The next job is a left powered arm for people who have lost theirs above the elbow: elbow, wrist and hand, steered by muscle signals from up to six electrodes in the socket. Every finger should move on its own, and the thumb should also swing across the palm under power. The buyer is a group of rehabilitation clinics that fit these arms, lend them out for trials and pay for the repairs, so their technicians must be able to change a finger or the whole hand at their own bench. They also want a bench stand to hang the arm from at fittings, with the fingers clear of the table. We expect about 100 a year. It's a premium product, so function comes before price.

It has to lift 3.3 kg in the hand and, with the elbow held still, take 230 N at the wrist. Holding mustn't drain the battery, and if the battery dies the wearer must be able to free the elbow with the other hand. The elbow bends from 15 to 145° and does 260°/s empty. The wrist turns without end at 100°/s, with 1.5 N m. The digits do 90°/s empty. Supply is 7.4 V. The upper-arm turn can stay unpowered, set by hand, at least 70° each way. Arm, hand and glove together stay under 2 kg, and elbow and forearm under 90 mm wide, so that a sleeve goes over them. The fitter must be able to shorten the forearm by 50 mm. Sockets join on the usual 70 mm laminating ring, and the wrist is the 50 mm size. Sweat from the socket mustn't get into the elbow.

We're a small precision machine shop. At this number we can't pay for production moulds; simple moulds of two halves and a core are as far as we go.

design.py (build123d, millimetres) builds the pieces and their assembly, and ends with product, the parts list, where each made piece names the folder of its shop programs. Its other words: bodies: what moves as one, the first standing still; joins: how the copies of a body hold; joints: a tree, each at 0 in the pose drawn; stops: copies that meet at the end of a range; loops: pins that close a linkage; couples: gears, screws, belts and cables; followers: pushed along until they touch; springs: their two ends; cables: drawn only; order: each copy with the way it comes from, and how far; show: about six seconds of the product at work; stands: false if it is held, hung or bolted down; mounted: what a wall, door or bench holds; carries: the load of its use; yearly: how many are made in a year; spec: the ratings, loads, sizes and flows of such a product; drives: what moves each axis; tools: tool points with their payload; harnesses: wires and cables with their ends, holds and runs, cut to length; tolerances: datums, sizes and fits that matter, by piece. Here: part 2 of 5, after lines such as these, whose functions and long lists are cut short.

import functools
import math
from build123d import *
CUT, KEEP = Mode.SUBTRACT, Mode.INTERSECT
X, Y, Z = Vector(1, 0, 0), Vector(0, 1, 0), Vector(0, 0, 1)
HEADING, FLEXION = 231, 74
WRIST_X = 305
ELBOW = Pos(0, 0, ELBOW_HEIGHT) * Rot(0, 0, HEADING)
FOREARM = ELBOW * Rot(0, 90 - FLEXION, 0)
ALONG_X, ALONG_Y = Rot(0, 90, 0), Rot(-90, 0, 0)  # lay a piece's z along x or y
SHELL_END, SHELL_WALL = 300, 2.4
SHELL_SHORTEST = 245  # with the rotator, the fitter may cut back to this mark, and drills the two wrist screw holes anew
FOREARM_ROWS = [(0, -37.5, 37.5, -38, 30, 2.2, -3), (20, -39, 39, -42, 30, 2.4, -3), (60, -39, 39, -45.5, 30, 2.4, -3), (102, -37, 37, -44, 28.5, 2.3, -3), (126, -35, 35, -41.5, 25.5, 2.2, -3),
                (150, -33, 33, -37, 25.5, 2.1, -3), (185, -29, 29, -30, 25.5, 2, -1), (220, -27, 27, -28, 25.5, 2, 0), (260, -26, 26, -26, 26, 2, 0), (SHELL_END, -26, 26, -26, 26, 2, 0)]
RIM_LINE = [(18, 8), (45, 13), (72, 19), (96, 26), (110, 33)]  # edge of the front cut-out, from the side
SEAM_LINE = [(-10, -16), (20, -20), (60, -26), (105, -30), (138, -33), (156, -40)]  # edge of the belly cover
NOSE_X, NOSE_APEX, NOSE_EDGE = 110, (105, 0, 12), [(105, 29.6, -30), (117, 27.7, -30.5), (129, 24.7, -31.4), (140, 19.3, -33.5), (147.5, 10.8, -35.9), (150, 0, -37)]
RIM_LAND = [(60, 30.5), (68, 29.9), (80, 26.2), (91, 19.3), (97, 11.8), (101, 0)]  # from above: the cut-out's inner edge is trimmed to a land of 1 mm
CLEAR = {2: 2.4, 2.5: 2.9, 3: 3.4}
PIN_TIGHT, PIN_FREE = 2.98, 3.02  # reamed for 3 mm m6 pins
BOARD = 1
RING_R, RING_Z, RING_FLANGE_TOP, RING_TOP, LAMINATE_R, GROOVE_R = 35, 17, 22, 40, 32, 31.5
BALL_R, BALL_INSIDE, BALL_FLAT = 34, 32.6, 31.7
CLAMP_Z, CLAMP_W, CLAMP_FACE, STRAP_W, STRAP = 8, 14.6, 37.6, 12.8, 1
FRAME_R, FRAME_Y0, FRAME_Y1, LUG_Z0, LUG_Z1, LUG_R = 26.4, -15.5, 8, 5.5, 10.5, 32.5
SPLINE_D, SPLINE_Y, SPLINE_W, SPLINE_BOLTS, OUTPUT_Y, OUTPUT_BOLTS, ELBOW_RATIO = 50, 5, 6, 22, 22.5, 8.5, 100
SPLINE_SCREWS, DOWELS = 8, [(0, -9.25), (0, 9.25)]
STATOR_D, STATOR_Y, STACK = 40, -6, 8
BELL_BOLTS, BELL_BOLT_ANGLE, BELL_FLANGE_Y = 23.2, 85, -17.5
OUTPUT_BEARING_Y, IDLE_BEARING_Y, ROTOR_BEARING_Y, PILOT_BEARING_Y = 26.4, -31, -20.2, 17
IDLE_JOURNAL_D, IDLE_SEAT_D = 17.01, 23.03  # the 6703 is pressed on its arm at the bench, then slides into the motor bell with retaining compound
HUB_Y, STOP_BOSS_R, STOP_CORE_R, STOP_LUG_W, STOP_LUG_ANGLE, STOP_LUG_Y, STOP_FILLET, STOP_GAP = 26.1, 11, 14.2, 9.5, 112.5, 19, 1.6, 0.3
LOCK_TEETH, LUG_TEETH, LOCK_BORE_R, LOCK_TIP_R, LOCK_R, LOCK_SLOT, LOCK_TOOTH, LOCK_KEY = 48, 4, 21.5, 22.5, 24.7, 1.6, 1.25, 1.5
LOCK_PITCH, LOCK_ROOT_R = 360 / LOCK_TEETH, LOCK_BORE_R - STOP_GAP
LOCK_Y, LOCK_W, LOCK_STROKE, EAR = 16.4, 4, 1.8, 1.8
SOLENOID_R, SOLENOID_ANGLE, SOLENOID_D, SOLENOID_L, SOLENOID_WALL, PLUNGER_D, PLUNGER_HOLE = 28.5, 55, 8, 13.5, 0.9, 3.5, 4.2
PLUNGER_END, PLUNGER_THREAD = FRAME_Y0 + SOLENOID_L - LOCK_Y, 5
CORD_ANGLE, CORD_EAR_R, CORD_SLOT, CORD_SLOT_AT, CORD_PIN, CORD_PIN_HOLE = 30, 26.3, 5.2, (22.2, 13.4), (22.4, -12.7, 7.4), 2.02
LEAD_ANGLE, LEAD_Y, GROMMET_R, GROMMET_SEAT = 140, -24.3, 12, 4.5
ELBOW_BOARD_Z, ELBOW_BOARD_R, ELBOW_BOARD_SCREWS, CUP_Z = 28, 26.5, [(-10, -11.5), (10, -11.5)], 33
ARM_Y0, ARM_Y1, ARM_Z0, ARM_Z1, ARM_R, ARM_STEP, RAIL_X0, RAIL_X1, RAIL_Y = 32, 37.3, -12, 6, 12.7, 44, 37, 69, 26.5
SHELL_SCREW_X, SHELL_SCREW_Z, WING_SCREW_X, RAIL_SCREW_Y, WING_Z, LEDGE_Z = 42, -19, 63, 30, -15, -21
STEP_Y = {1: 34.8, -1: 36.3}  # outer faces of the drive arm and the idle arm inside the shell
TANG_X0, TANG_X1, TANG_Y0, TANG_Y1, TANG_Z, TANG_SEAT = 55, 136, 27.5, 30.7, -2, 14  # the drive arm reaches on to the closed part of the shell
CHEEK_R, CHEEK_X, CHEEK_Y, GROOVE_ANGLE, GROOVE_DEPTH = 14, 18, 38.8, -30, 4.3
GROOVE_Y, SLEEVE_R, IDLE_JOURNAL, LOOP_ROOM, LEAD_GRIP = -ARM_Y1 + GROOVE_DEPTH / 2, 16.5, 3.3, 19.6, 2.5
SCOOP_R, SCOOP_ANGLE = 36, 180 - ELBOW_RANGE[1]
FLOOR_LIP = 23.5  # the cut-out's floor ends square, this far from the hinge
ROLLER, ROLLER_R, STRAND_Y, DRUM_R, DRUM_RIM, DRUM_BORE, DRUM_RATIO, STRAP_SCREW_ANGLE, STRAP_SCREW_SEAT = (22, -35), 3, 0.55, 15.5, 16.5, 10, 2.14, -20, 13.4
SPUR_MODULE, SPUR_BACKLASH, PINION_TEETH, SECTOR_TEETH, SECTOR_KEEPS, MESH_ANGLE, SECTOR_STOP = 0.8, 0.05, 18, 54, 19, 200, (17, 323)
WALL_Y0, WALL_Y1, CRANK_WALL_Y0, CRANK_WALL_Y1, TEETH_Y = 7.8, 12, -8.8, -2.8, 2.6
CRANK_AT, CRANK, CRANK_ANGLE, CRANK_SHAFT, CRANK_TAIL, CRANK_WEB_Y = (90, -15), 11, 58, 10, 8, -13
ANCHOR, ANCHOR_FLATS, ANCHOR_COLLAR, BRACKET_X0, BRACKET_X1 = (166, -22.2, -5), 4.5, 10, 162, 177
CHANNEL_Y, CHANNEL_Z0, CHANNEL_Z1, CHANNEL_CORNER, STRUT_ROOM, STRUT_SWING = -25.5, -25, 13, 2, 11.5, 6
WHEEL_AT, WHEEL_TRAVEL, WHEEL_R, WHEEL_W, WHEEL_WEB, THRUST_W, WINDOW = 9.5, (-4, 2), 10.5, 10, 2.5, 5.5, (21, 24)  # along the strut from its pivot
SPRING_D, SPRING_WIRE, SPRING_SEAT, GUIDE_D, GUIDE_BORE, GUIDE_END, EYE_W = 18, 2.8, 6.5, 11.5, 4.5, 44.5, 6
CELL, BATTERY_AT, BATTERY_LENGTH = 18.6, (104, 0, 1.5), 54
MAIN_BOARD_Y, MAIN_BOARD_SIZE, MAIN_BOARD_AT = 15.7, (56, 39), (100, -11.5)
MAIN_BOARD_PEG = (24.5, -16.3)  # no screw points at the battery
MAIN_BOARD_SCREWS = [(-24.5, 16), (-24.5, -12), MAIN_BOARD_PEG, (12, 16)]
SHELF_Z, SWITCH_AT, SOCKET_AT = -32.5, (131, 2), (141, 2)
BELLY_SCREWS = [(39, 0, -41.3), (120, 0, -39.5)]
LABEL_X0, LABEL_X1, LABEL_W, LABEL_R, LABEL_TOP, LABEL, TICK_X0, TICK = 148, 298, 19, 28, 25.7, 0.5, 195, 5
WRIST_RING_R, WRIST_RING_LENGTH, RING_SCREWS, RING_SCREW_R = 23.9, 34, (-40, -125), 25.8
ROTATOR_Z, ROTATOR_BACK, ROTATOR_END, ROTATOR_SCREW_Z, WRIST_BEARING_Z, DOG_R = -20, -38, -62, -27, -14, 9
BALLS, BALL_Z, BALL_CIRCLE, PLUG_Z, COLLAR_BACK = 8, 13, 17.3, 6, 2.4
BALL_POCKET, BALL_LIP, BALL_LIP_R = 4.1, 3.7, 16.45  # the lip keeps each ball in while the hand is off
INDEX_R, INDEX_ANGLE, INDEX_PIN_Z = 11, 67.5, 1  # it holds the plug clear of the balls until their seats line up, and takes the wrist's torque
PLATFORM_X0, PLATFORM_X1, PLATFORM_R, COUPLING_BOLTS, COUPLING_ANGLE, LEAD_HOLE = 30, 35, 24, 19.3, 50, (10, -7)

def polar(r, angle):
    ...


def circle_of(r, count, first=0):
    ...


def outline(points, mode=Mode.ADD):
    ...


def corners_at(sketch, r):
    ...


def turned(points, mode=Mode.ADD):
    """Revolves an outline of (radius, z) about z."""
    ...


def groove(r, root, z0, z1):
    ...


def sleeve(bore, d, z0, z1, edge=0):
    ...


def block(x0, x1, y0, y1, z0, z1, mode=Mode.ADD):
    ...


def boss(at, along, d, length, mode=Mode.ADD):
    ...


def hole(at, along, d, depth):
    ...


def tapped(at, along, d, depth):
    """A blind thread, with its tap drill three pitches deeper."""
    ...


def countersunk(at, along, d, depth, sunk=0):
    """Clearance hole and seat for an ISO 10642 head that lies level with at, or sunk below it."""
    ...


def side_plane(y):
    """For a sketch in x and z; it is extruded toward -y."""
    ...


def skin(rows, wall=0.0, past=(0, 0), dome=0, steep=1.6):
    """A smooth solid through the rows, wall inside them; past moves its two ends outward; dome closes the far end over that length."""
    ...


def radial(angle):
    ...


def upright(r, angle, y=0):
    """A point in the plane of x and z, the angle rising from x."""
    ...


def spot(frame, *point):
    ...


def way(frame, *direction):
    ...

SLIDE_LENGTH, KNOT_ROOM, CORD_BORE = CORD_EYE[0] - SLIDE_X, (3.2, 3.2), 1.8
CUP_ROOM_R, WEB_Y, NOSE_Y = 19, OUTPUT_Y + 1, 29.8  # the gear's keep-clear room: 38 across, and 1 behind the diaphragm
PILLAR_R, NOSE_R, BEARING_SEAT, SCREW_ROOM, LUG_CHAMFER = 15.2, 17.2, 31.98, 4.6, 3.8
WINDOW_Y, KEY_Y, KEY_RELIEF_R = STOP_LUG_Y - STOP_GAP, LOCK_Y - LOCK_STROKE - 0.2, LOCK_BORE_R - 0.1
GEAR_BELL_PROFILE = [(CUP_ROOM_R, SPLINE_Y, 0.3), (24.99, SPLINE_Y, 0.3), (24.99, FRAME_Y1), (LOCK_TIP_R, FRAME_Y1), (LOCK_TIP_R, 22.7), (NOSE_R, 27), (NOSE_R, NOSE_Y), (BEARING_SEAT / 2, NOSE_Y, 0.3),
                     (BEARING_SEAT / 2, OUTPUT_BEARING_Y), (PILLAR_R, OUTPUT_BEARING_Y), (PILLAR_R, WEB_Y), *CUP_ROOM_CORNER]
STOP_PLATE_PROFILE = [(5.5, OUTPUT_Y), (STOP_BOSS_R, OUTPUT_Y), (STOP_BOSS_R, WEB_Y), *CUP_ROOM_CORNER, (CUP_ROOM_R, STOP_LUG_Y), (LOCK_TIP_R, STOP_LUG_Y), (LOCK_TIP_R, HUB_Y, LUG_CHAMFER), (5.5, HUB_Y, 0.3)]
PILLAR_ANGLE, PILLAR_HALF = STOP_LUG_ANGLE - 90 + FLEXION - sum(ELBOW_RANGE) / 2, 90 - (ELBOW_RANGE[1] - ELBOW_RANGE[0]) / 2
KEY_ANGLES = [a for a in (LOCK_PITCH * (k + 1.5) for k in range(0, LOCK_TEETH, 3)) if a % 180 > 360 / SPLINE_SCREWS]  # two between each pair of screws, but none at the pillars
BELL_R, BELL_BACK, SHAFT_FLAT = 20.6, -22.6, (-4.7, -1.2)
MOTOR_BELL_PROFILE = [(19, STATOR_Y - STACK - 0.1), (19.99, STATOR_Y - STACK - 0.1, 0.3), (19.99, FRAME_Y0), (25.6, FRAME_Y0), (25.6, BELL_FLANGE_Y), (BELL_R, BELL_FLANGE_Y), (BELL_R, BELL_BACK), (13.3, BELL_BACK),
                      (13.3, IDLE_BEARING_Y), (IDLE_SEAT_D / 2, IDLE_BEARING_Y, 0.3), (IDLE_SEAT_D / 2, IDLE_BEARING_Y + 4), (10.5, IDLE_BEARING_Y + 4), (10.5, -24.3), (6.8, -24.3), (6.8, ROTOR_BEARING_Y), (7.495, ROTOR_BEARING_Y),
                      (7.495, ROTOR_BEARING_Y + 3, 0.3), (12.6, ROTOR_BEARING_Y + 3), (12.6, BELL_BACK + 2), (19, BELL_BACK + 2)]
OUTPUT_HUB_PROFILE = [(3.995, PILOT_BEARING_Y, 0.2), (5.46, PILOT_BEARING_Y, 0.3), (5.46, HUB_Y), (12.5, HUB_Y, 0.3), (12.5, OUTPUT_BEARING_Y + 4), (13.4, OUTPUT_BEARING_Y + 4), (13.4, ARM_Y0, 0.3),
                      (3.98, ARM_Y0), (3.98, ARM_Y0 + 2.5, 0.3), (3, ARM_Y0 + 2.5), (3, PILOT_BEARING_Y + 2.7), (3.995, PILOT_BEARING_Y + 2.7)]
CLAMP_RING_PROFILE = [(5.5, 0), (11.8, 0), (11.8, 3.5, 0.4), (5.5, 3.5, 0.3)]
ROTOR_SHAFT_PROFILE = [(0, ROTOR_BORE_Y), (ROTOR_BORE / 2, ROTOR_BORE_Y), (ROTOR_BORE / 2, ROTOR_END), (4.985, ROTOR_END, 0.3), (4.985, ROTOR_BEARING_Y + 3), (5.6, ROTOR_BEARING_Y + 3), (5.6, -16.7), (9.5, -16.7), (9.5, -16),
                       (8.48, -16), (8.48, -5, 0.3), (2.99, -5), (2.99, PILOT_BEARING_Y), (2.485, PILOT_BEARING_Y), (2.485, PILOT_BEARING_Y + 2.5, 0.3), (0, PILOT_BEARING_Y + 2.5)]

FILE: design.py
def make_gear_bell():
    with BuildPart() as bell:
        turned(GEAR_BELL_PROFILE)
        with BuildSketch(Plane.XY.offset(KEY_Y)):  # keys for the lock ring, with a relief along each root
            Circle(LOCK_R)
            Circle(LOCK_ROOT_R, mode=CUT)
            with Locations(*[Rot(0, 0, a) * Pos(KEY_RELIEF_R, 0) for a in KEY_ANGLES]):
                Rectangle(3, LOCK_KEY + LOCK_SLOT, mode=CUT)
                with GridLocations(0, LOCK_KEY + LOCK_SLOT, 1, 2):
                    SlotCenterPoint((1, 0), (0, 0), LOCK_SLOT)
        extrude(amount=NOSE_Y - KEY_Y, mode=CUT)
        with BuildSketch(Plane.XY.offset(WINDOW_Y)):  # windows; a lug's flank lies flat on the pillar at each end of the range
            Circle(LOCK_R)
            with PolarLocations(STOP_LUG_W / 2 / math.sin(math.radians(PILLAR_HALF)), 2, PILLAR_ANGLE):
                outline([(0, 0), polar(20, -PILLAR_HALF), polar(20, PILLAR_HALF)], CUT)
        extrude(amount=OUTPUT_BEARING_Y - WINDOW_Y, mode=CUT)
        with BuildSketch(Plane.XY.offset(FRAME_Y1)):  # ways for the screws' heads
            with PolarLocations(SPLINE_BOLTS, SPLINE_SCREWS):
                SlotCenterPoint((1, 0), (0, 0), SCREW_ROOM)
        extrude(amount=NOSE_Y - FRAME_Y1, mode=CUT)
        with PolarLocations(SPLINE_BOLTS, SPLINE_SCREWS):
            Hole(1.6)
    return bell.part


def tooth_gap():
    """The gap on x between two teeth of a lug: their flanks are parallel, and its bottom is round."""
    root, mouth = (Vector(r, -LOCK_TOOTH / 2).rotate(Axis.Z, LOCK_PITCH / 2) for r in (LOCK_BORE_R - 0.1, LOCK_R))
    with BuildSketch(mode=Mode.PRIVATE) as gap:
        with BuildLine():
            Polyline((root.X, -root.Y), (mouth.X, -mouth.Y), mouth, root)
            TangentArc(root, (root.X, -root.Y), tangent=root - mouth)
        make_face()
    return gap.sketch


def make_stop_plate():
    teeth = [side + STOP_LUG_ANGLE + LOCK_PITCH * (k - (LUG_TEETH - 1) / 2) for side in (0, 180) for k in range(LUG_TEETH)]
    with BuildPart() as plate:
        turned(STOP_PLATE_PROFILE)
        with BuildSketch(Plane.XY.offset(STOP_LUG_Y)) as face:
            Circle(STOP_CORE_R)
            Rectangle(2 * LOCK_R, STOP_LUG_W, STOP_LUG_ANGLE)
            with Locations(*[Rot(0, 0, a) * Pos(LOCK_BORE_R, 0) for a in teeth]):
                Rectangle(3, LOCK_TOOTH)
            with Locations(*[Rot(0, 0, a + LOCK_PITCH / 2) for k, a in enumerate(teeth, 1) if k % LUG_TEETH]):
                add(tooth_gap(), mode=CUT)
            fillet(corners_at(face, STOP_CORE_R), STOP_FILLET)
        extrude(amount=HUB_Y - STOP_LUG_Y, mode=KEEP)
        with PolarLocations(OUTPUT_BOLTS, 6):
            Hole(1.6)
        with Locations(*DOWELS):
            Hole(PIN_TIGHT / 2)
    return plate.part


def make_lock_ring():
    ears = [(SOLENOID_R, SOLENOID_ANGLE, 5.2, CLEAR[2]), (CORD_EAR_R, CORD_ANGLE, 3.6, CORD_BORE)]
    with BuildPart() as ring:
        with BuildSketch(Plane.XY.offset(LOCK_Y)) as plan:
            Circle(LOCK_R)
            for r, angle, width, _ in ears:
                SlotCenterPoint(polar(LOCK_R - 1, -angle), polar(r, -angle), width)
            fillet(corners_at(plan, LOCK_R), 1.6)
        extrude(amount=EAR)
        boss(Z * LOCK_Y, Z, 2 * LOCK_R, LOCK_W)
        with BuildSketch(Plane.XY.offset(LOCK_Y)):
            Circle(LOCK_BORE_R)
            with PolarLocations(LOCK_BORE_R, LOCK_TEETH, LOCK_PITCH / 2):
                SlotCenterPoint((0, 0), (LOCK_TIP_R - LOCK_BORE_R, 0), LOCK_SLOT)
        extrude(amount=LOCK_W, mode=CUT)
        for r, angle, _, d in ears:
            hole((*polar(r, -angle), LOCK_Y), Z, d, EAR)
    return ring.part


def make_motor_bell():
    with BuildPart() as bell:
        turned(MOTOR_BELL_PROFILE)
        with BuildSketch(Plane.XY.offset(BELL_FLANGE_Y)):  # windows for the leads
            for first, last in ((-10, -72), (-100, -155)):
                outline([(0, 0), polar(40, first), polar(40, last)])
            Circle(13.3, mode=CUT)
        extrude(amount=-10, mode=CUT)
        hole(radial(-LEAD_ANGLE) * 4 + Z * LEAD_Y, radial(-LEAD_ANGLE), GROMMET_SEAT, 15)
        with PolarLocations(BELL_BOLTS, 3, -BELL_BOLT_ANGLE):
            Hole(CLEAR[2.5] / 2)
    return bell.part


def make_output_hub():
    with BuildPart() as hub:
        turned(OUTPUT_HUB_PROFILE)
        with PolarLocations(OUTPUT_BOLTS, 6):
            Hole(1.6)
        with Locations(*DOWELS):
            Hole(PIN_TIGHT / 2)
    return hub.part


def make_clamp_ring():
    with BuildPart() as ring:
        turned(CLAMP_RING_PROFILE)
        with PolarLocations(OUTPUT_BOLTS, 6):
            Hole(1.5)
        with Locations(*DOWELS):
            Hole(1.55)
    return ring.part


def make_rotor_shaft():
    with BuildPart() as shaft:
        turned(ROTOR_SHAFT_PROFILE)
        block(2.6, 4, -3, 3, *SHAFT_FLAT, CUT)  # flat for the wave generator's set screw
    return shaft.part


def make_circular_spline():
    with BuildPart() as ring:
        sleeve(35.63, SPLINE_D, 0, SPLINE_W, 0.5)
        with PolarLocations(SPLINE_BOLTS, SPLINE_SCREWS):
            Hole(1.75)
    return ring.part


def make_flexspline():
    low = SPLINE_Y - OUTPUT_Y
    with BuildPart() as cup:
        turned([(5.5, low), (11.5, low), (11.5, low + 0.2), (15.95, low + 0.2), (17.45, low + 1.7), (17.45, -0.4), (17.65, 0), (17.65, SPLINE_W), (17, SPLINE_W), (17, low + 1.9), (15.75, low + 0.65), (11.5, low + 0.65),
                (11.5, low + 3), (5.5, low + 3)])
        with PolarLocations(OUTPUT_BOLTS, 6):
            Hole(1.75)
        with Locations(*DOWELS):
            Hole(PIN_FREE / 2)
    return cup.part


def make_wave_generator():
    with BuildPart() as plug:
        turned([(3, 0), (16.9, 0), (16.9, 5.7), (15.6, 5.7), (15.6, 3), (13.6, 3), (13.6, 5.7), (7.3, 5.7), (7.3, 10), (3, 10)])
        hole((0, 0, 8), X, 3, 8)
    return plug.part


def make_elbow_stator():
    with BuildPart() as stator:
        turned([(12.75, 0), (14, 0), (14, -3.6, 1), (18.5, -3.6, 1), (18.5, 0), (STATOR_D / 2, 0), (STATOR_D / 2, STACK), (18.5, STACK), (18.5, STACK + 3.6, 1), (14, STACK + 3.6, 1), (14, STACK), (12.75, STACK)])
        with BuildSketch(Plane.XY.offset(STACK + 3.6)):  # Hall sensor board
            Circle(18.2)
            Circle(13.6, mode=CUT)
            outline([(0, 0), polar(50, 102), polar(50, 170), polar(50, 240)], KEEP)
        extrude(amount=1.6)
    return stator.part


def make_elbow_rotor():
    with BuildPart() as rotor:
        sleeve(17, 24.7, -1, STACK + 2)
        with PolarLocations(12.35, 14):
            Box(3, 0.5, 30, mode=CUT)
    return rotor.part


def make_lock_solenoid():
    with BuildPart() as coil:
        sleeve(PLUNGER_D + 0.1, SOLENOID_D, 0, SOLENOID_L)
    return coil.part


def make_lock_plunger():
    """Its head stops it on the solenoid's back, with the lock shut."""
    r = PLUNGER_D / 2
    with BuildPart() as plunger:
        turned([(0, PLUNGER_END), (r, PLUNGER_END, 0.2), (r, SOLENOID_L), (r + 0.5, SOLENOID_L), (r + 0.5, SOLENOID_L + 1), (0, SOLENOID_L + 1)])
        tapped(Z * PLUNGER_END, Z, 2, PLUNGER_THREAD)
    return plunger.part


def make_thermal_pad():
    with BuildPart() as pad:  # from the bridge's transistors to the frame
        block(-6, 6, FRAME_Y0, FRAME_Y0 + 15, FRAME_R, ELBOW_BOARD_Z)
    return pad.part


def make_elbow_board():
    with BuildPart() as board:
        boss((0, 0, 0), Z, 2 * ELBOW_BOARD_R, BOARD)
        with Locations(*ELBOW_BOARD_SCREWS):
            Hole(1.1)
    return board.part


# ---- Forearm


@functools.cache
def forearm_body(wall=0.0):
    return skin(FOREARM_ROWS, wall, (1, 1) if wall else (0, 0))


def under_seam(lift):
    with BuildSketch(side_plane(50)) as below:
        with BuildLine():
            seam = Spline(*[(x, z + lift) for x, z in SEAM_LINE])
            Polyline(seam @ 1, (SEAM_LINE[-1][0], -60), (SEAM_LINE[0][0], -60), seam @ 0)
        make_face()
    return below.sketch


def arch(half):
    """A face with a round end on the x axis, from the points of its one side."""
    with BuildLine() as rim:
        edge = Spline(*half, *[(x, -y) for x, y in half[-2::-1]])
        Line(edge @ 1, edge @ 0)
    make_face(rim.edges())


def belly_room(gap):
    """What lies below the belly cover's seam, that much larger: along the sides, and at the nose."""
    apex = Vector(NOSE_APEX)
    with BuildPart(mode=Mode.PRIVATE) as sides:
        extrude(under_seam(gap), 100)
        block(NOSE_X - gap, 200, -60, 60, -70, 0, CUT)
    with BuildPart(mode=Mode.PRIVATE) as nose:
        for z in (-48, -24):
            with BuildSketch(Plane.XY.offset(z + 1.5 * gap)):
                arch([tuple(apex + (Vector(p) - apex) * (z - apex.Z) / (p[2] - apex.Z))[:2] for p in NOSE_EDGE])
        loft(ruled=True)
        block(NOSE_X - gap, 200, -60, 60, -70, 0, KEEP)
    return sides.part, nose.part


def scoop(r, mode, start=0):
    """The upper arm's room at full bend."""
    boss(upright(start, SCOOP_ANGLE), upright(1, SCOOP_ANGLE), 2 * r, 130 - start, mode)


def label_seat(r0, r1, spare):
    half = math.degrees((LABEL_W / 2 + spare) / LABEL_R)
    with BuildSketch(Plane.YZ.offset(LABEL_X0 - spare).shift_origin((LABEL_X0 - spare, 0, LABEL_TOP - LABEL_R))) as arc:
        Circle(r1)
        Circle(r0, mode=CUT)
        outline([(0, 0), polar(2 * r1, 90 - half), polar(2 * r1, 90 + half)], KEEP)
    return arc.sketch


def make_forearm_shell():
    with BuildPart() as inside:
        add(forearm_body(SHELL_WALL))
        with BuildPart(mode=Mode.PRIVATE) as bead:  # the drive side's wall is thicker along the seam
            with BuildSketch(Plane.XY.offset(-21.5)):
                outline([(RAIL_X1 - 2, 19.9), (129, 19.9), (134, 10), (164, 10), (164, 45), (RAIL_X1 - 2, 45)])
            extrude(amount=-25)
            add(forearm_body(SHELL_WALL + 3.6), mode=CUT)
        add(bead.part, mode=CUT)
        block(ARM_STEP, TANG_X1 + 20, TANG_Y1 + 0.3, 45, -30, 25, CUT)
        for side in (1, -1):  # ledges and pads that take the hinge arms
            block(RAIL_X0, RAIL_X1, side * 28, side * 45, LEDGE_Z, WING_Z, CUT)
            block(RAIL_X0, SHELL_SCREW_X + 8, side * 26, side * 45, LEDGE_Z, WING_Z, CUT)
            block(ARM_STEP + 8, RAIL_X1, side * 31.5, side * 45, ARM_Z1, ARM_Z1 + 5, CUT)
        with BuildSketch(side_plane(45)):  # socket for the tang
            outline([(RAIL_X1, ARM_Z1 + 1), (TANG_X1 - TANG_SEAT - 2, ARM_Z1 + 1), (TANG_X1 - TANG_SEAT, TANG_Z - 4), (TANG_X1 + 6, TANG_Z - 4), (TANG_X1 + 30, 25), (RAIL_X1, 25)])
        extrude(amount=45.5 - TANG_Y0, mode=CUT)
        block(SHELL_SHORTEST - WRIST_RING_LENGTH, SHELL_END + 5, -40, 40, -40, 40, CUT)
    with BuildPart() as shell:
        add(forearm_body())
        add(inside.part, mode=CUT)
        with BuildSketch(side_plane(50)):
            with BuildLine():
                Spline(*RIM_LINE)
                Polyline(RIM_LINE[-1], (RIM_LINE[-1][0], 50), (-20, 50), (-20, ARM_Z0 - 1.6), (CHEEK_X, ARM_Z0 - 1.6), RIM_LINE[0])
            make_face()
            Circle(CHEEK_R + 0.4)
        extrude(amount=100, mode=CUT)
        sides, nose = belly_room(0.2)
        add(sides, mode=CUT)
        add(nose - forearm_body(SHELL_WALL + 0.5), mode=CUT)  # the thicker wall laps behind the cover
        scoop(SCOOP_R, CUT)
        with BuildSketch(Plane.XY.offset(ARM_Z1 + 6)):
            arch(RIM_LAND)
        extrude(amount=20, mode=CUT)
        block(-5, ARM_STEP + 0.5, -ARM_Y1 - 0.1, ARM_Y1 + 0.1, ARM_Z0 - 0.3, ARM_Z1 + 0.3, CUT)
        block(-5, RAIL_X1 + 0.5, -STEP_Y[-1] - 0.3, STEP_Y[1] + 0.3, ARM_Z0 - 0.3, ARM_Z1 + 0.3, CUT)
        block(-5, RAIL_X1 + 7, 20, 34.5, WING_Z, ARM_Z1 + 0.3, CUT)
        block(RAIL_X1, TANG_X1 + 1, 20, TANG_Y1 + 0.3, TANG_Z - 0.3, ARM_Z1, CUT)
        block(-5, RAIL_X0, -34.4, 34.4, WING_Z - 0.2, ARM_Z0, CUT)
        for side in (1, -1):
            hole((SHELL_SCREW_X, side * RAIL_SCREW_Y, LEDGE_Z), Z, CLEAR[3], 7)
            hole((SHELL_SCREW_X, side * RAIL_SCREW_Y, SHELL_SCREW_Z), -Z, 6.2, 8)
        extrude(label_seat(LABEL_R - 1.2, LABEL_R, 0.3), LABEL_X1 - LABEL_X0 + 0.6)
        extrude(label_seat(LABEL_R, LABEL_R + 3, 0.3), LABEL_X1 - LABEL_X0 + 0.6, mode=CUT)
        with BuildSketch(side_plane(ANCHOR[1])):  # a thumb reaches the handwheel here
            with Locations((ANCHOR[0] - WHEEL_AT - WHEEL_W / 2, ANCHOR[2])):
                RectangleRounded(*WINDOW, 5)
        extrude(amount=30, mode=CUT)
        hole(Vector(ANCHOR) - X * WHEEL_AT, -X, 2 * WHEEL_R + 0.8, 40)  # the handwheel passes as the shell slides on
        hole((SHELL_END, 0, 0), -X, 2 * WRIST_RING_R + 0.2, SHELL_END - SHELL_SHORTEST + WRIST_RING_LENGTH + 1)  # the wrist's seat, at any length
        for out in (way(ALONG_X, radial(a)) for a in RING_SCREWS):
            countersunk(X * (SHELL_END + ROTATOR_SCREW_Z) + out * RING_SCREW_R, -out, 3, 4)
    return shell.part


def make_belly_cover():
    with BuildPart() as cover:
        add(forearm_body())
        add(forearm_body(SHELL_WALL), mode=CUT)
        sides, nose = belly_room(-0.2)
        add(sides + nose, mode=KEEP)
        for x, y, z in BELLY_SCREWS:
            boss((x, y, z - 1), Z, 9, 3.5)
            hole((x, y, z), Z, 3.2, 4)
            hole((x, y, z), -Z, 6.2, 6)
        for x, y in (SWITCH_AT, SOCKET_AT):
            hole((x, y, -50), Z, 8.6, 20)
    return cover.part


def make_scale_label():
    with BuildPart() as label:
        extrude(label_seat(LABEL_R, LABEL_R + LABEL, 0), LABEL_X1 - LABEL_X0)
        for x, half in TICKS:
            with BuildSketch(Plane.YZ.offset(x - 0.1).shift_origin((x - 0.1, 0, LABEL_TOP - LABEL_R))):
                Rectangle(2 * half, 2 * LABEL_R, align=(Align.CENTER, Align.MIN))
                Circle(LABEL_R + LABEL - 0.3, mode=CUT)
            extrude(amount=0.2, mode=CUT)
    return label.part


TICKS = [(x, 2 if x % 10 else 4) for x in range(TICK_X0, LABEL_X1, TICK)]


def hinge_arm(side):
    with BuildSketch(side_plane(side * ARM_Y0)) as plate:
        Circle(ARM_R)
        outline([(0, ARM_Z0), (RAIL_X1, ARM_Z0, 1), (RAIL_X1, ARM_Z1, 1), (0, ARM_Z1)])
        fillet([v for v in plate.vertices() if 1 < v.X < ARM_R], 5.5)
    extrude(plate.sketch, -side * (ARM_Y1 - ARM_Y0))
    with BuildSketch(side_plane(side * RAIL_Y)) as rail:
        outline([(RAIL_X0, ARM_Z0), (RAIL_X1, ARM_Z0, 1), (RAIL_X1, ARM_Z0 + 7), (RAIL_X0, ARM_Z0 + 7)])
    extrude(rail.sketch, -side * (ARM_Y0 - RAIL_Y))
    block(ARM_STEP, RAIL_X1, side * STEP_Y[side], side * 40, -20, 20, CUT)
    if side > 0:
        with BuildSketch(side_plane(ARM_Y0)) as tang:
            outline([(TANG_X0 - 18, ARM_Z0), (RAIL_X1, ARM_Z0), (TANG_X1 - TANG_SEAT, TANG_Z), (TANG_X1, TANG_Z, 1), (TANG_X1, ARM_Z1, 1), (TANG_X0, ARM_Z1)])
        extrude(tang.sketch, ARM_Y0 - TANG_Y0)
        block(RAIL_X1 + 6, TANG_X1, TANG_Y1, 40, -20, 20, CUT)
    for half, y in ((15.2, 33.8), (10.5, RING_R + 0.3)):  # the top ring passes here at full bend
        with BuildSketch(side_plane(side * ARM_Y0)) as relief:
            with Locations(Rot(0, 0, SCOOP_ANGLE) * Pos(RING_Z - 0.7, -half)):
                RectangleRounded(40, 40, 2.6, align=(Align.MIN, Align.MIN))
        extrude(relief.sketch, -side * (y - ARM_Y0), mode=CUT)
    hole((SHELL_SCREW_X, side * RAIL_SCREW_Y, ARM_Z0), Z, 3, 7)
    tapped((WING_SCREW_X, side * RAIL_SCREW_Y, ARM_Z0), Z, 3, 7)


def make_drive_arm():
    with BuildPart() as arm:
        hinge_arm(1)
        hole((0, ARM_Y1, 0), -Y, 8, 6)
        for x, z in circle_of(OUTPUT_BOLTS, 6, 90 - FLEXION):
            countersunk((x, ARM_Y1, z), -Y, 3, 6)
        for x, z in DOWELS:
            hole(spot(FOREARM.inverse() * ELBOW, x, ARM_Y1, z), -Y, PIN_FREE, 6)
    return arm.part


def make_idle_arm():
    with BuildPart() as arm:
        hinge_arm(-1)
        boss((0, -ARM_Y0, 0), Y, 19, ARM_Y0 + IDLE_BEARING_Y)
        boss((0, IDLE_BEARING_Y, 0), Y, IDLE_JOURNAL_D, IDLE_JOURNAL)
        chamfer(arm.edges().filter_by(GeomType.CIRCLE).sort_by(Axis.Y)[-1], 0.3)
        hole((0, -ARM_Y1, 0), Y, 14.6, 12)
        hole((0, -ARM_Y1, 0), Y, LOOP_ROOM, GROOVE_DEPTH)  # the bus winds and unwinds here like a clock spring
        with Locations(Rot(0, -GROOVE_ANGLE, 0) * Pos(20, -ARM_Y1, 0)):  # cable groove, under the cheek cap
            Box(40, 2 * GROOVE_DEPTH, 4.1, mode=CUT)
    return arm.part


def make_outer_cheek_cap():
    with BuildPart() as cap:
        with BuildSketch(side_plane(CHEEK_Y)) as face:
            Circle(CHEEK_R)
            outline([(0, ARM_Z0 - 1.2), (CHEEK_X - 0.3, ARM_Z0 - 1.2), (CHEEK_X - 0.3, ARM_Z1 + 1.8), (0, ARM_Z1 + 1.8)])
            fillet([v for v in face.vertices() if 1 < v.X < CHEEK_R - 1], 3)
        extrude(amount=CHEEK_Y - ARM_Y0 - 0.2)
        fillet([e for e in cap.edges().group_by(Axis.Y)[-1] if e.center().X < CHEEK_X - 1], 1.2)
        with BuildSketch(side_plane(ARM_Y1)) as pocket:
            Circle(ARM_R + 0.1)
            outline([(0, ARM_Z0 - 0.1), (20, ARM_Z0 - 0.1), (20, ARM_Z1 + 0.1), (0, ARM_Z1 + 0.1)])
            fillet([v for v in pocket.vertices() if 1 < v.X < ARM_R], 5.4)
        extrude(amount=8, mode=CUT)
        block(CHEEK_R, 20, 30, RING_R + 0.4, 0, 10, CUT)
    return cap.part


def make_inner_cheek_cap():
    with BuildPart() as cap:
        mirror(make_outer_cheek_cap(), Plane.XZ)
    return cap.part


MAIN_BOARD = Pos(MAIN_BOARD_AT[0], MAIN_BOARD_Y, MAIN_BOARD_AT[1]) * ALONG_Y
SHELF_X, CATCH_X, CATCH_Z, CRADLE_WINDOW_Z = 116.5, 143, (1, 9), (-13, -9.5)
LEAD_NOTCH, BATTERY_LEAD = (31.5, -36.5), (148, BATTERY_AT[1] + CELL / 2, -3)
DRUM = tuple(Vector(CRANK_AT) + polar(SPUR_MODULE * (PINION_TEETH + SECTOR_TEETH) / 2, MESH_ANGLE))[:2]
CARRIER_SEATS = [(CRANK_AT, 22.03, 0), (CRANK_AT, 16.03, 15), (DRUM, 4.03, 15)]  # place, bore, and how far along y
SECTOR_ANGLE = MESH_ANGLE - 180 / SECTOR_TEETH

def make_forearm_carrier():
    bx, by, bz = BATTERY_AT
    end, side = bx + BATTERY_LENGTH + 0.3, by + CELL / 2
    web = by - CELL / 2 - 2
    roof, floor = ANCHOR[2] + STRUT_ROOM, lambda x: ANCHOR[2] - STRUT_ROOM - (ANCHOR[0] - x) * math.tan(math.radians(STRUT_SWING))
    with BuildPart() as carrier:
        scoop(SCOOP_R + 1.5, Mode.ADD, FLOOR_LIP)  # floor of the cut-out
        block(20, 120, -RAIL_Y + 0.7, RAIL_Y - 0.7, -40, 40, KEEP)
        block(RAIL_X0, RAIL_X1, -34.2, 34.2, WING_Z, ARM_Z0)  # wings
        hole((0, -RAIL_Y + 0.5, 0), Y, 84, 2 * RAIL_Y - 1)
        with BuildPart(mode=Mode.PRIVATE) as well:  # the cord and the drum run between the walls
            block(RAIL_X0, RAIL_X1, -WALL_Y0, WALL_Y0, WING_Z, ARM_Z0)
            scoop(SCOOP_R + 1.5, CUT)
        add(well.part, mode=CUT)
        for x0, x1, y0, y1 in ((0, 130, WALL_Y0, WALL_Y1), (0, RAIL_X1 + 1, -WALL_Y1, -WALL_Y0), (RAIL_X1 - 14, 130, CRANK_WALL_Y0, CRANK_WALL_Y1)):  # the walls; one steps in behind the crank
            with BuildSketch(side_plane(y1)):
                outline([(ROLLER[0] - 5, -38.3, 2), (100, -37.5), (128, -34.5), (128, 14), (80, 14), (ROLLER[0] - 5, -28)])
                outline([(x0, -40), (x1, -40), (x1, 20), (x0, 20)], KEEP)
                Circle(BALL_R + 1.5, mode=CUT)
            extrude(amount=y1 - y0)
        boss(upright(*SECTOR_STOP, CRANK_WALL_Y1) + (CRANK_AT[0], 0, CRANK_AT[1]), Y, 6, WALL_Y0 - CRANK_WALL_Y1)  # the sector rests on it while the strap is off
        with BuildSketch(Plane.YZ.offset(bx - 2)):  # battery cradle
            with Locations((by, bz)):
                SlotCenterToCenter(CELL, CELL + 4, 90)
        extrude(amount=end - bx + 2)
        with BuildPart(mode=Mode.PRIVATE) as channel:  # a channel round the spring takes its push from the bracket to the crank
            with BuildSketch(Plane.XY.offset(CHANNEL_Z0)):
                outline([(bx - 4, web + 5), (bx - 4, web), (bx + 20, CHANNEL_Y), (BRACKET_X0, CHANNEL_Y), (BRACKET_X0, -30), (BRACKET_X1, -30), (BRACKET_X1, web + 1.8), (BRACKET_X0, web + 1.8), (BRACKET_X0, web + 5)])
            extrude(amount=CHANNEL_Z1 - CHANNEL_Z0)
            with BuildSketch(side_plane(web)) as room:  # its lower flange follows the strut's swing
                outline([(bx - 4, roof), (bx - 4, floor(bx - 4)), (BRACKET_X0, floor(BRACKET_X0)), (BRACKET_X0, roof)])
                fillet(room.vertices().group_by(Axis.X)[-1], CHANNEL_CORNER)
            extrude(amount=web - CHANNEL_Y, mode=CUT)
        add(channel.part)
        add(forearm_body(SHELL_WALL + 0.4), mode=KEEP)
        scoop(SCOOP_R, CUT)
        for y in (RAIL_SCREW_Y, -RAIL_SCREW_Y):
            hole((SHELL_SCREW_X, y, WING_Z), Z, CLEAR[3], 3)
            countersunk((WING_SCREW_X, y, WING_Z), Z, 3, 3)
        hole((CRANK_AT[0], CRANK_FACE_Y + 0.6, CRANK_AT[1]), -Y, 2 * CRANK + 10, 15)  # the crank's swing
        block(bx, CRANK_AT[0] + CRANK + 5, web - 1, by, *CRADLE_WINDOW_Z, CUT)  # a square window where the swing meets the cradle
        with Locations(ANCHOR):  # fork for the strut's pivot
            Box(10.4, ANCHOR_FLATS + 0.3, 10.4, mode=CUT)
            Box(10, 10, 9.6, align=(Align.MAX, Align.MAX, Align.CENTER), mode=CUT)  # the strut goes in from the side; a collar on its pin then fills the outer cheek
        hole(ANCHOR, -Y, ANCHOR_COLLAR + 0.1, 10)
        hole(ANCHOR, Y, 5.1, 15)
        with BuildSketch(Plane.YZ.offset(bx)):
            with Locations((by, bz)):
                SlotCenterToCenter(CELL, CELL + 0.3, 90)
        extrude(amount=80, mode=CUT)
        block(BATTERY_LEAD[0] - 5, end, by, by + CELL, BATTERY_LEAD[2] - 3, CATCH_Z[0], CUT)  # the leads slide in along this slot
        block(CATCH_X, end, by, by + CELL, CATCH_Z[1], CATCH_Z[1] + 0.8, CUT)
        with BuildSketch(Plane.XY.offset(CATCH_Z[0])):  # the battery's catch, on a tongue of the cradle
            outline([(end, side + 2), (end, side - 0.6), (end + 1, side - 0.6), (end + 4, side + 1), (end + 4, side + 2)])
        extrude(amount=CATCH_Z[1] - CATCH_Z[0])
        block(LEAD_NOTCH[0] - 3, LEAD_NOTCH[0] + 3, -15, 15, -40, LEAD_NOTCH[1] + 2, CUT)
        block(SHELF_X, 147, web, WALL_Y0 + 1, SHELF_Z, SHELF_Z + 4)
        block(SHELF_X, 147, web, web + 3, SHELF_Z, CHANNEL_Z0)
        for x, y in (SWITCH_AT, SOCKET_AT):
            hole((x, y, SHELF_Z), Z, 7.1, 7)
            hole((x, y, SHELF_Z), -Z, 8.6, 5)
        block(BELLY_SCREWS[0][0] - 3, BELLY_SCREWS[0][0] + 3, -WALL_Y0, WALL_Y0, -37.5, -33)
        for x, y, z in BELLY_SCREWS:
            boss((x, y, z + 2.5), Z, 7, 8.5)
            hole((x, y, z + 2.5), Z, 2.3, 8.5)
        for x, y in MAIN_BOARD_SCREWS:
            boss(spot(MAIN_BOARD, x, y, 0), -Y, 5.2, MAIN_BOARD_Y - WALL_Y1)
            if (x, y) == MAIN_BOARD_PEG:
                boss(spot(MAIN_BOARD, x, y, 0), Y, 1.8, BOARD)
            else:
                hole(spot(MAIN_BOARD, x, y, 0), -Y, 1.7, MAIN_BOARD_Y - WALL_Y0)
        for (x, z), d, y in (*CARRIER_SEATS, (ROLLER, 3.1, 15)):
            hole((x, y, z), -Y, d, y + 15)
    return carrier.part


def tooth_half(r, module, count, backlash, pressure=20):
    """Half the angle of an involute tooth at that radius."""
    pitch_r = module * count / 2
    base = pitch_r * math.cos(math.radians(pressure))
    involute = lambda r: math.sqrt(max(r * r / base**2 - 1, 0)) - math.acos(min(base / r, 1))
    return math.degrees((math.pi * module / 2 - backlash) / (2 * pitch_r) + involute(pitch_r) - involute(r))


def spur_teeth(count):
    pitch_r = SPUR_MODULE * count / 2
    root, tip = pitch_r - 1.25 * SPUR_MODULE, pitch_r + SPUR_MODULE
    foot = max(pitch_r * math.cos(math.radians(20)), root + 0.2)
    at = lambda r, k, side: polar(r, k * 360 / count + side * tooth_half(max(r, foot), SPUR_MODULE, count, SPUR_BACKLASH))
    with BuildSketch(Plane.XY.offset(TEETH_Y)) as teeth:
        with BuildLine():
            for k in range(count):
                for side in (-1, 1):
                    Line(at(root, k, side), at(foot, k, side))
                    ThreePointArc(*[at(r, k, side) for r in (foot, (foot + tip) / 2, tip)])
                Line(at(tip, k, -1), at(tip, k, 1))
                Line(at(root, k, 1), at(root, k + 1, -1))
        make_face()
    return teeth.sketch


DRUM_Y0, DRUM_Y1, GEARS_Y1, CRANK_FACE_Y, CRANK_BOSS_Y = CRANK_WALL_Y1 + 0.2, TEETH_Y - 0.3, WALL_Y0 - 0.2, CRANK_WALL_Y0 - 1, ANCHOR[1] + EYE_W / 2 + 0.1
DRUM_GROOVE, PINION_BORE, PINION_FLAT, SECTOR_HUB_R, SECTOR_FILLET = (DRUM_R, -1.15, 1.15), 5.5, 4.5, 8, 1.2
DRUM_PROFILE = [(DRUM_BORE / 2, DRUM_Y0), (DRUM_RIM, DRUM_Y0), *groove(DRUM_RIM, *DRUM_GROOVE), (DRUM_RIM, DRUM_Y1, 0.3), (6, DRUM_Y1), (6, TEETH_Y), (DRUM_BORE / 2, TEETH_Y)]
ROLLER_PROFILE = [(1.55, -7.5), (ROLLER_R, -7.5), (ROLLER_R, 7.5, 0.3), (1.55, 7.5)]
CRANK_PROFILE = [(0, CRANK_BOSS_Y), (CRANK + 5, CRANK_BOSS_Y), (CRANK + 5, CRANK_FACE_Y), (6.3, CRANK_FACE_Y), (6.3, CRANK_WALL_Y0), (CRANK_SHAFT / 2 - 0.015, CRANK_WALL_Y0), (CRANK_SHAFT / 2 - 0.015, WALL_Y1 - 4, 0.3),
                 (CRANK_TAIL / 2 - 0.015, WALL_Y1 - 4), (CRANK_TAIL / 2 - 0.015, 12.5, 0.4), (0, 12.5)]
CRANK_PIN_AT, CRANK_PIN_HEAD, CRANK_PIN_SEAT, CRANK_PIN_END = polar(CRANK, SECTOR_ANGLE - CRANK_ANGLE), CRANK_BOSS_Y - EYE_W - 0.2, CRANK_BOSS_Y + 3.5, CRANK_FACE_Y - 0.1
SECTOR_SCREW_Y, SECTOR_SCREW_THREAD = -7, 6.6  # the sector's pin slides in by hand, and a set screw along the crank's axis locks it
CRANK_PIN_RELIEF = (1.95, CRANK_PIN_SEAT, CRANK_PIN_SEAT + 1.3)
CRANK_PIN_PROFILE = [(0, CRANK_PIN_HEAD - 2.5), (4.25, CRANK_PIN_HEAD - 2.5), (4.25, CRANK_PIN_HEAD), (2.995, CRANK_PIN_HEAD), (2.995, CRANK_PIN_SEAT), *groove(2.5, *CRANK_PIN_RELIEF)[1:], (2.5, CRANK_PIN_END, 0.5), (0, CRANK_PIN_END)]
WHEEL_NOSE = WHEEL_WEB + THRUST_W
HANDWHEEL_PROFILE = [(3, 0), (WHEEL_R, 0, 0.4), (WHEEL_R, WHEEL_W), (3, WHEEL_W)]
ANCHOR_SHOULDER, ANCHOR_THREAD, ANCHOR_END = WHEEL_AT + WHEEL_TRAVEL[0], WHEEL_AT + WHEEL_NOSE + WHEEL_TRAVEL[1], 59  # from its eye
ANCHOR_GROOVES = [(2.3, ANCHOR_SHOULDER, ANCHOR_SHOULDER + 1.5), (1.6, ANCHOR_THREAD, ANCHOR_THREAD + 0.7)]  # thread relief; DIN 6799 clip 3.2, which ends the handwheel's travel
ANCHOR_TAIL = (4.5, -3.8, 1.8)
ANCHOR_PROFILE = [(0, ANCHOR_TAIL[1]), ANCHOR_TAIL, (ANCHOR_TAIL[0], ANCHOR_SHOULDER), *groove(3, *ANCHOR_GROOVES[0])[1:], *groove(3, *ANCHOR_GROOVES[1])[:3], (GUIDE_BORE / 2 - 0.03, ANCHOR_GROOVES[1][2]),
                  (GUIDE_BORE / 2 - 0.03, ANCHOR_END, 0.5), (0, ANCHOR_END)]
EYE_END, GUIDE_FLANGE = -5.5, SPRING_SEAT - 1.8
GUIDE_PROFILE = [(0, EYE_END), (GUIDE_D / 2, EYE_END, 2), (GUIDE_D / 2, GUIDE_FLANGE), (SPRING_D / 2, GUIDE_FLANGE), (SPRING_D / 2, SPRING_SEAT), (GUIDE_D / 2, SPRING_SEAT), (GUIDE_D / 2, GUIDE_END, 1),
                 (GUIDE_BORE / 2, GUIDE_END), (GUIDE_BORE / 2, SPRING_SEAT - 0.5), (0, SPRING_SEAT - 0.5)]
CRANK_EYE = upright(CRANK, CRANK_ANGLE, ANCHOR[1]) + (CRANK_AT[0], 0, CRANK_AT[1])
SPRING_LENGTH = round((CRANK_EYE - Vector(ANCHOR)).length - WHEEL_AT - WHEEL_NOSE - SPRING_SEAT, 2)


def gear_blank(bore, hub, count):
    tip = SPUR_MODULE * (count / 2 + 1)
    return [(bore / 2, DRUM_Y0), (hub, DRUM_Y0, 0.3), (hub, TEETH_Y), (tip, TEETH_Y), (tip, GEARS_Y1), (bore / 2, GEARS_Y1)]


PINION_PROFILE, SECTOR_PROFILE = gear_blank(PINION_BORE, DRUM_BORE / 2 + 0.015, PINION_TEETH), gear_blank(CRANK_SHAFT, SECTOR_HUB_R, SECTOR_TEETH)


def make_balance_drum():
    with BuildPart() as drum:
        turned(DRUM_PROFILE)
        hole((0, 0, 0), X, 2.5, DRUM_RIM)
        block(STRAP_SCREW_SEAT, DRUM_RIM, -3.5, 3.5, DRUM_Y0, DRUM_Y1, CUT)  # the cord's loop hooks under the screw's head, below the rim
        with PolarLocations(10.3, 4, 45):
            Hole(3)
    return drum.part


def make_balance_pinion():
    with BuildPart() as pinion:
        turned([*PINION_PROFILE[:3], (PINION_BORE / 2, TEETH_Y)])
        block(PINION_FLAT, 6, -4, 4, DRUM_Y0, TEETH_Y - 0.5, CUT)  # the drum's screw bears here
        extrude(spur_teeth(PINION_TEETH), GEARS_Y1 - TEETH_Y)
        Hole(PINION_BORE / 2)
    return pinion.part


def make_balance_sector():
    half = 180 * SECTOR_KEEPS / SECTOR_TEETH
    with BuildPart() as sector:
        extrude(spur_teeth(SECTOR_TEETH), GEARS_Y1 - TEETH_Y)
        with BuildSketch(Plane.XY.offset(TEETH_Y)) as fan:
            Circle(SECTOR_HUB_R + 1.5)
            outline([(0, 0), polar(40, -half), (40, 0), polar(40, half)])
            fillet(corners_at(fan, SECTOR_HUB_R + 1.5), 3.2)
        extrude(amount=GEARS_Y1 - TEETH_Y, mode=KEEP)
        turned([*SECTOR_PROFILE[:3], (CRANK_SHAFT / 2, TEETH_Y)])
        fillet(sector.edges().filter_by(GeomType.CIRCLE).filter_by(lambda e: abs(e.radius - SECTOR_HUB_R) < 0.01).group_by(Axis.Z)[-1], SECTOR_FILLET)
        Hole(CRANK_SHAFT / 2)
        hole((0, -10, 0), Y, PIN_FREE, 20)
    return sector.part


def make_strap_roller():
    with BuildPart() as roller:
        turned(ROLLER_PROFILE)
    return roller.part


def make_balance_crank():
    turn, flank = SECTOR_ANGLE - CRANK_ANGLE, math.degrees(math.acos((7.5 - 4.5) / CRANK))
    with BuildPart() as crank:
        turned(CRANK_PROFILE)
        block(-30, 30, -30, 30, CRANK_BOSS_Y, CRANK_FACE_Y, CUT)
        with BuildSketch(Plane.XY.offset(CRANK_WEB_Y)) as web:
            Circle(7.5)
            with Locations(CRANK_PIN_AT):
                Circle(4.5)
            outline([polar(7.5, turn + flank), polar(7.5, turn - flank), *[tuple(Vector(CRANK_PIN_AT) + polar(4.5, turn + a))[:2] for a in (-flank, flank)]])
        extrude(web.sketch, CRANK_FACE_Y - CRANK_WEB_Y)
        boss((*CRANK_PIN_AT, CRANK_WEB_Y), -Z, 9, CRANK_WEB_Y - CRANK_BOSS_Y)
        hole((*CRANK_PIN_AT, CRANK_PIN_SEAT), -Z, 6, 5)  # the pin's shoulder bears in this seat, not on its thread
        hole((*CRANK_PIN_AT, CRANK_BOSS_Y), Z, 5, 10)
        hole((0, -6, 0), Y, PIN_FREE, 12)
        hole(Z * CRANK_WEB_Y, Z, 4.5, SECTOR_SCREW_Y - CRANK_WEB_Y)
        tapped(Z * SECTOR_SCREW_Y, Z, 4, SECTOR_SCREW_THREAD)
    return crank.part


def make_crank_pin():
    with BuildPart() as pin:
        turned(CRANK_PIN_PROFILE)
        block(-5, 5, -0.6, 0.6, CRANK_PIN_HEAD - 2.5, CRANK_PIN_HEAD - 1.2, CUT)
    return pin.part


def make_handwheel():
    with BuildPart() as wheel:
        turned(HANDWHEEL_PROFILE)
        turned([(0, WHEEL_NOSE), (4.97, WHEEL_NOSE), (4.97, WHEEL_WEB), (SPRING_D / 2 + 0.2, WHEEL_WEB), (SPRING_D / 2 + 0.2, WHEEL_W), (0, WHEEL_W)], CUT)  # for the thrust bearing and the spring's end
        with PolarLocations(WHEEL_R + 1.5, 16):
            Hole(2)
    return wheel.part


def make_spring_anchor():
    with BuildPart() as anchor:
        turned(ANCHOR_PROFILE)
        for side in (1, -1):
            block(-5, 5, side * ANCHOR_FLATS / 2, side * 5, -5, ANCHOR_SHOULDER, CUT)
        hole((0, -3, 0), Y, 5.1, 6)
    return anchor.part


def make_spring_guide():
    """Its eye rides on the crank pin, and its tube slides on the anchor's rod inside the spring."""
    with BuildPart() as guide:
        turned(GUIDE_PROFILE)
        for side in (1, -1):
            block(-7, 7, side * EYE_W / 2, side * 7, EYE_END, GUIDE_FLANGE, CUT)
        hole((0, -5, 0), Y, 8, 10)
    return guide.part


def strap_angles():
    """Where the strap leaves the ball, and where it meets the drum."""
    to_drum = Vector(DRUM) - Vector(ROLLER)
    leaves = math.degrees(math.atan2(ROLLER[1], ROLLER[0]) + math.acos((BALL_R + 0.1 + ROLLER_R + STRAP) / math.hypot(*ROLLER)))
    meets = 180 + math.degrees(math.atan2(to_drum.Y, to_drum.X) - math.acos((DRUM_R + ROLLER_R + STRAP) / to_drum.length))
    return leaves, meets


STRAP_TOP, STRAP_WRAP = 15, 30


def make_balance_strap():
    """The webbing that lies on the ball; a loop of cord sewn into its end runs on to the drum."""
    with BuildPart() as strap:
        with BuildSketch(side_plane(STRAP_W / 2)):
            Circle(BALL_R + 0.1 + STRAP)
            Circle(BALL_R + 0.1, mode=CUT)
            outline([(0, 0), (50, 0), polar(50, -STRAP_WRAP)], KEEP)
            with Locations((BALL_R + 0.1, 0)):
                Rectangle(STRAP, STRAP_TOP, align=Align.MIN)
        extrude(amount=STRAP_W)
        hole((0, 0, CLAMP_Z), X, 3.2, BALL_R + 3)
    return strap.part


def hooked_spring(d, wire, length):
    mean = d - wire
    sleeve(d - 2 * wire, d, 0.85 * mean, length - 0.85 * mean)
    with Locations(*[Pos(0, 0, z) * Rot(90, 0, 0) for z in (mean / 2, length - mean / 2)]):
        Torus(mean / 2, wire / 2)
    block(-d, d, -d, d, 0, length, KEEP)


def spring_place(start, end):
    along = (end - start).normalized()
    return Plane(start, x_dir=Y.cross(along), z_dir=along).location


def make_balance_spring():
    with BuildPart() as spring:
        sleeve(SPRING_D - 2 * SPRING_WIRE, SPRING_D, 0, SPRING_LENGTH)
    return spring.part


def make_battery():
    with BuildPart() as pack:
        with BuildSketch(Plane.YZ):
            SlotCenterToCenter(CELL, CELL, 90)
        extrude(amount=BATTERY_LENGTH)
    return pack.part


def make_main_board():
    with BuildPart() as board:
        with BuildSketch():
            RectangleRounded(*MAIN_BOARD_SIZE, 2)
        extrude(amount=BOARD)
        with Locations(*MAIN_BOARD_SCREWS):
            Hole(1.2)
    return board.part


def make_power_switch():
    with BuildPart() as switch:
        turned([(0, -7.5), (2.6, -7.5, 0.5), (2.6, -5), (4, -5), (4, 0), (3.5, 0), (3.5, 6), (0, 6)])
    return switch.part


def make_charging_socket():
    with BuildPart() as socket:
        turned([(0, -4), (0.65, -4), (0.65, 3), (1.9, 3), (1.9, -5), (4, -5), (4, 0), (3.5, 0), (3.5, 6), (0, 6)])
    return socket.part


# ---- Wrist

RETAINER_THREAD, RETAINER_RELIEF, COLLAR_THREAD, ROTATOR_SCREWS = (43, 0.75), (20.9, -1.2, 0.1), (38, 1), (0, 120)
CIRCLIP_GROOVE = (11.95, WRIST_BEARING_Z - 1.3, WRIST_BEARING_Z)  # DIN 471, 25 mm; spread, it needs 33.2 across
WRIST_RING_PROFILE = [(18.03, -WRIST_RING_LENGTH, 0.5), (WRIST_RING_R, -WRIST_RING_LENGTH, 0.3), (WRIST_RING_R, 0), (21.5, 0), (21.5, -4.15), (21.7, -4.15), (21.7, WRIST_BEARING_Z + 8), (20.5, WRIST_BEARING_Z + 8), (20.5, WRIST_BEARING_Z), (19, WRIST_BEARING_Z),
                      (19, ROTATOR_Z + 1.5), (17.2, ROTATOR_Z + 1.5), (17.2, ROTATOR_Z), (18.03, ROTATOR_Z)]
WHITE_RING_PROFILE = [(18.5, WRIST_BEARING_Z + 8), (20.4, WRIST_BEARING_Z + 8), (20.4, -5), (21.5, -5, 0.5), *groove(21.5, *RETAINER_RELIEF)[:3], (25, 0.1), (25, 2.5), (18.5, 2.5)]
SPINDLE_END = CIRCLIP_GROOVE[1] - 2
SPINDLE_PROFILE = [(6.5, SPINDLE_END), (12.5, SPINDLE_END, 0.3), *groove(12.5, *CIRCLIP_GROOVE), (12.5, WRIST_BEARING_Z + 8), (14.5, WRIST_BEARING_Z + 8),
                   (14.5, -1), (18, 1), (18, 2.8), (19, 2.8), (19, 8.3), (18.3, 9), (18.3, 18, 0.3), (16, 18, 0.6), (16, PLUG_Z), (6.5, PLUG_Z)]
COLLAR_PROFILE = [(19, 5), (23.3, 5, 0.4), (23.3, 19.5, 0.4), (20.2, 19.5), (20.2, BALL_Z + 1.52), (19, BALL_Z - 1.05)]  # its 25 degree cone wedges the balls, which lock and don't roll
BALL_SEAT, COUPLING_FLANGE, COUPLING_Z = 3, 3.6, WRIST_X - SHELL_END + PLATFORM_X0
COUPLING_PROFILE = [(6, PLUG_Z), (15.97, PLUG_Z, 0.8), (15.97, COUPLING_Z - COUPLING_FLANGE), (23, COUPLING_Z - COUPLING_FLANGE), (23, COUPLING_Z), (13.5, COUPLING_Z), (13.5, 17), (6, 17, 0.3)]


def make_wrist_ring():
    with BuildPart() as ring:
        turned(WRIST_RING_PROFILE)
        for angle in ROTATOR_SCREWS + RING_SCREWS:
            hole(Z * ROTATOR_SCREW_Z, radial(angle), 3, 30)
    return ring.part


def make_bearing_retainer():
    with BuildPart() as ring:
        turned(WHITE_RING_PROFILE)
    return ring.part


def make_wrist_spindle():
    with BuildPart() as spindle:
        turned(SPINDLE_PROFILE)
        for x, y in circle_of(DOG_R, 2):
            hole((x, y, SPINDLE_END), Z, 3.1, 4.5)
        hole((*polar(INDEX_R, INDEX_ANGLE), INDEX_PIN_Z - 1), Z, PIN_TIGHT, 8)
        for x, y in circle_of(1, BALLS):
            hole(Z * BALL_Z, (x, y, 0), BALL_LIP, 25)
            hole((x * BALL_LIP_R, y * BALL_LIP_R, BALL_Z), (x, y, 0), BALL_POCKET, 5)
    return spindle.part


def make_lock_collar():
    with BuildPart() as collar:
        turned(COLLAR_PROFILE)
        with BuildSketch():
            RegularPolygon(22.7, 12, major_radius=False)
        extrude(amount=25, mode=KEEP)
    return collar.part


def make_hand_coupling():
    with BuildPart() as plug:
        turned(COUPLING_PROFILE)
        for x, y in circle_of(13.5, BALLS):
            hole((x, y, BALL_Z), (x, y, 0), BALL_SEAT, 5)
        with Locations(Plane((*polar(INDEX_R, INDEX_ANGLE), PLUG_Z), z_dir=-Z)):
            CounterSinkHole(1.55, 2.5, 12, 90)
        with PolarLocations(COUPLING_BOLTS, 3, COUPLING_ANGLE + 90):
            Hole(CLEAR[3] / 2)
    return plug.part


def make_rotator_case():
    with BuildPart() as case:
        turned([(2, ROTATOR_END), (13, ROTATOR_END, 0.6), (13, ROTATOR_BACK), (18, ROTATOR_BACK, 0.6), (18, ROTATOR_Z, 0.2), (6.05, ROTATOR_Z), (6.05, ROTATOR_Z - 6), (2, ROTATOR_Z - 6)])
    return case.part


def make_rotator_output():
    with BuildPart() as output:
        turned([(4, ROTATOR_Z - 5.9), (6, ROTATOR_Z - 5.9), (6, ROTATOR_Z + 0.1), (11, ROTATOR_Z + 0.1), (11, SPINDLE_END - 0.2), (4, SPINDLE_END - 0.2)])
        for x, y in circle_of(DOG_R, 2):
            boss((x, y, SPINDLE_END - 0.5), Z, 3, 4)
    return output.part
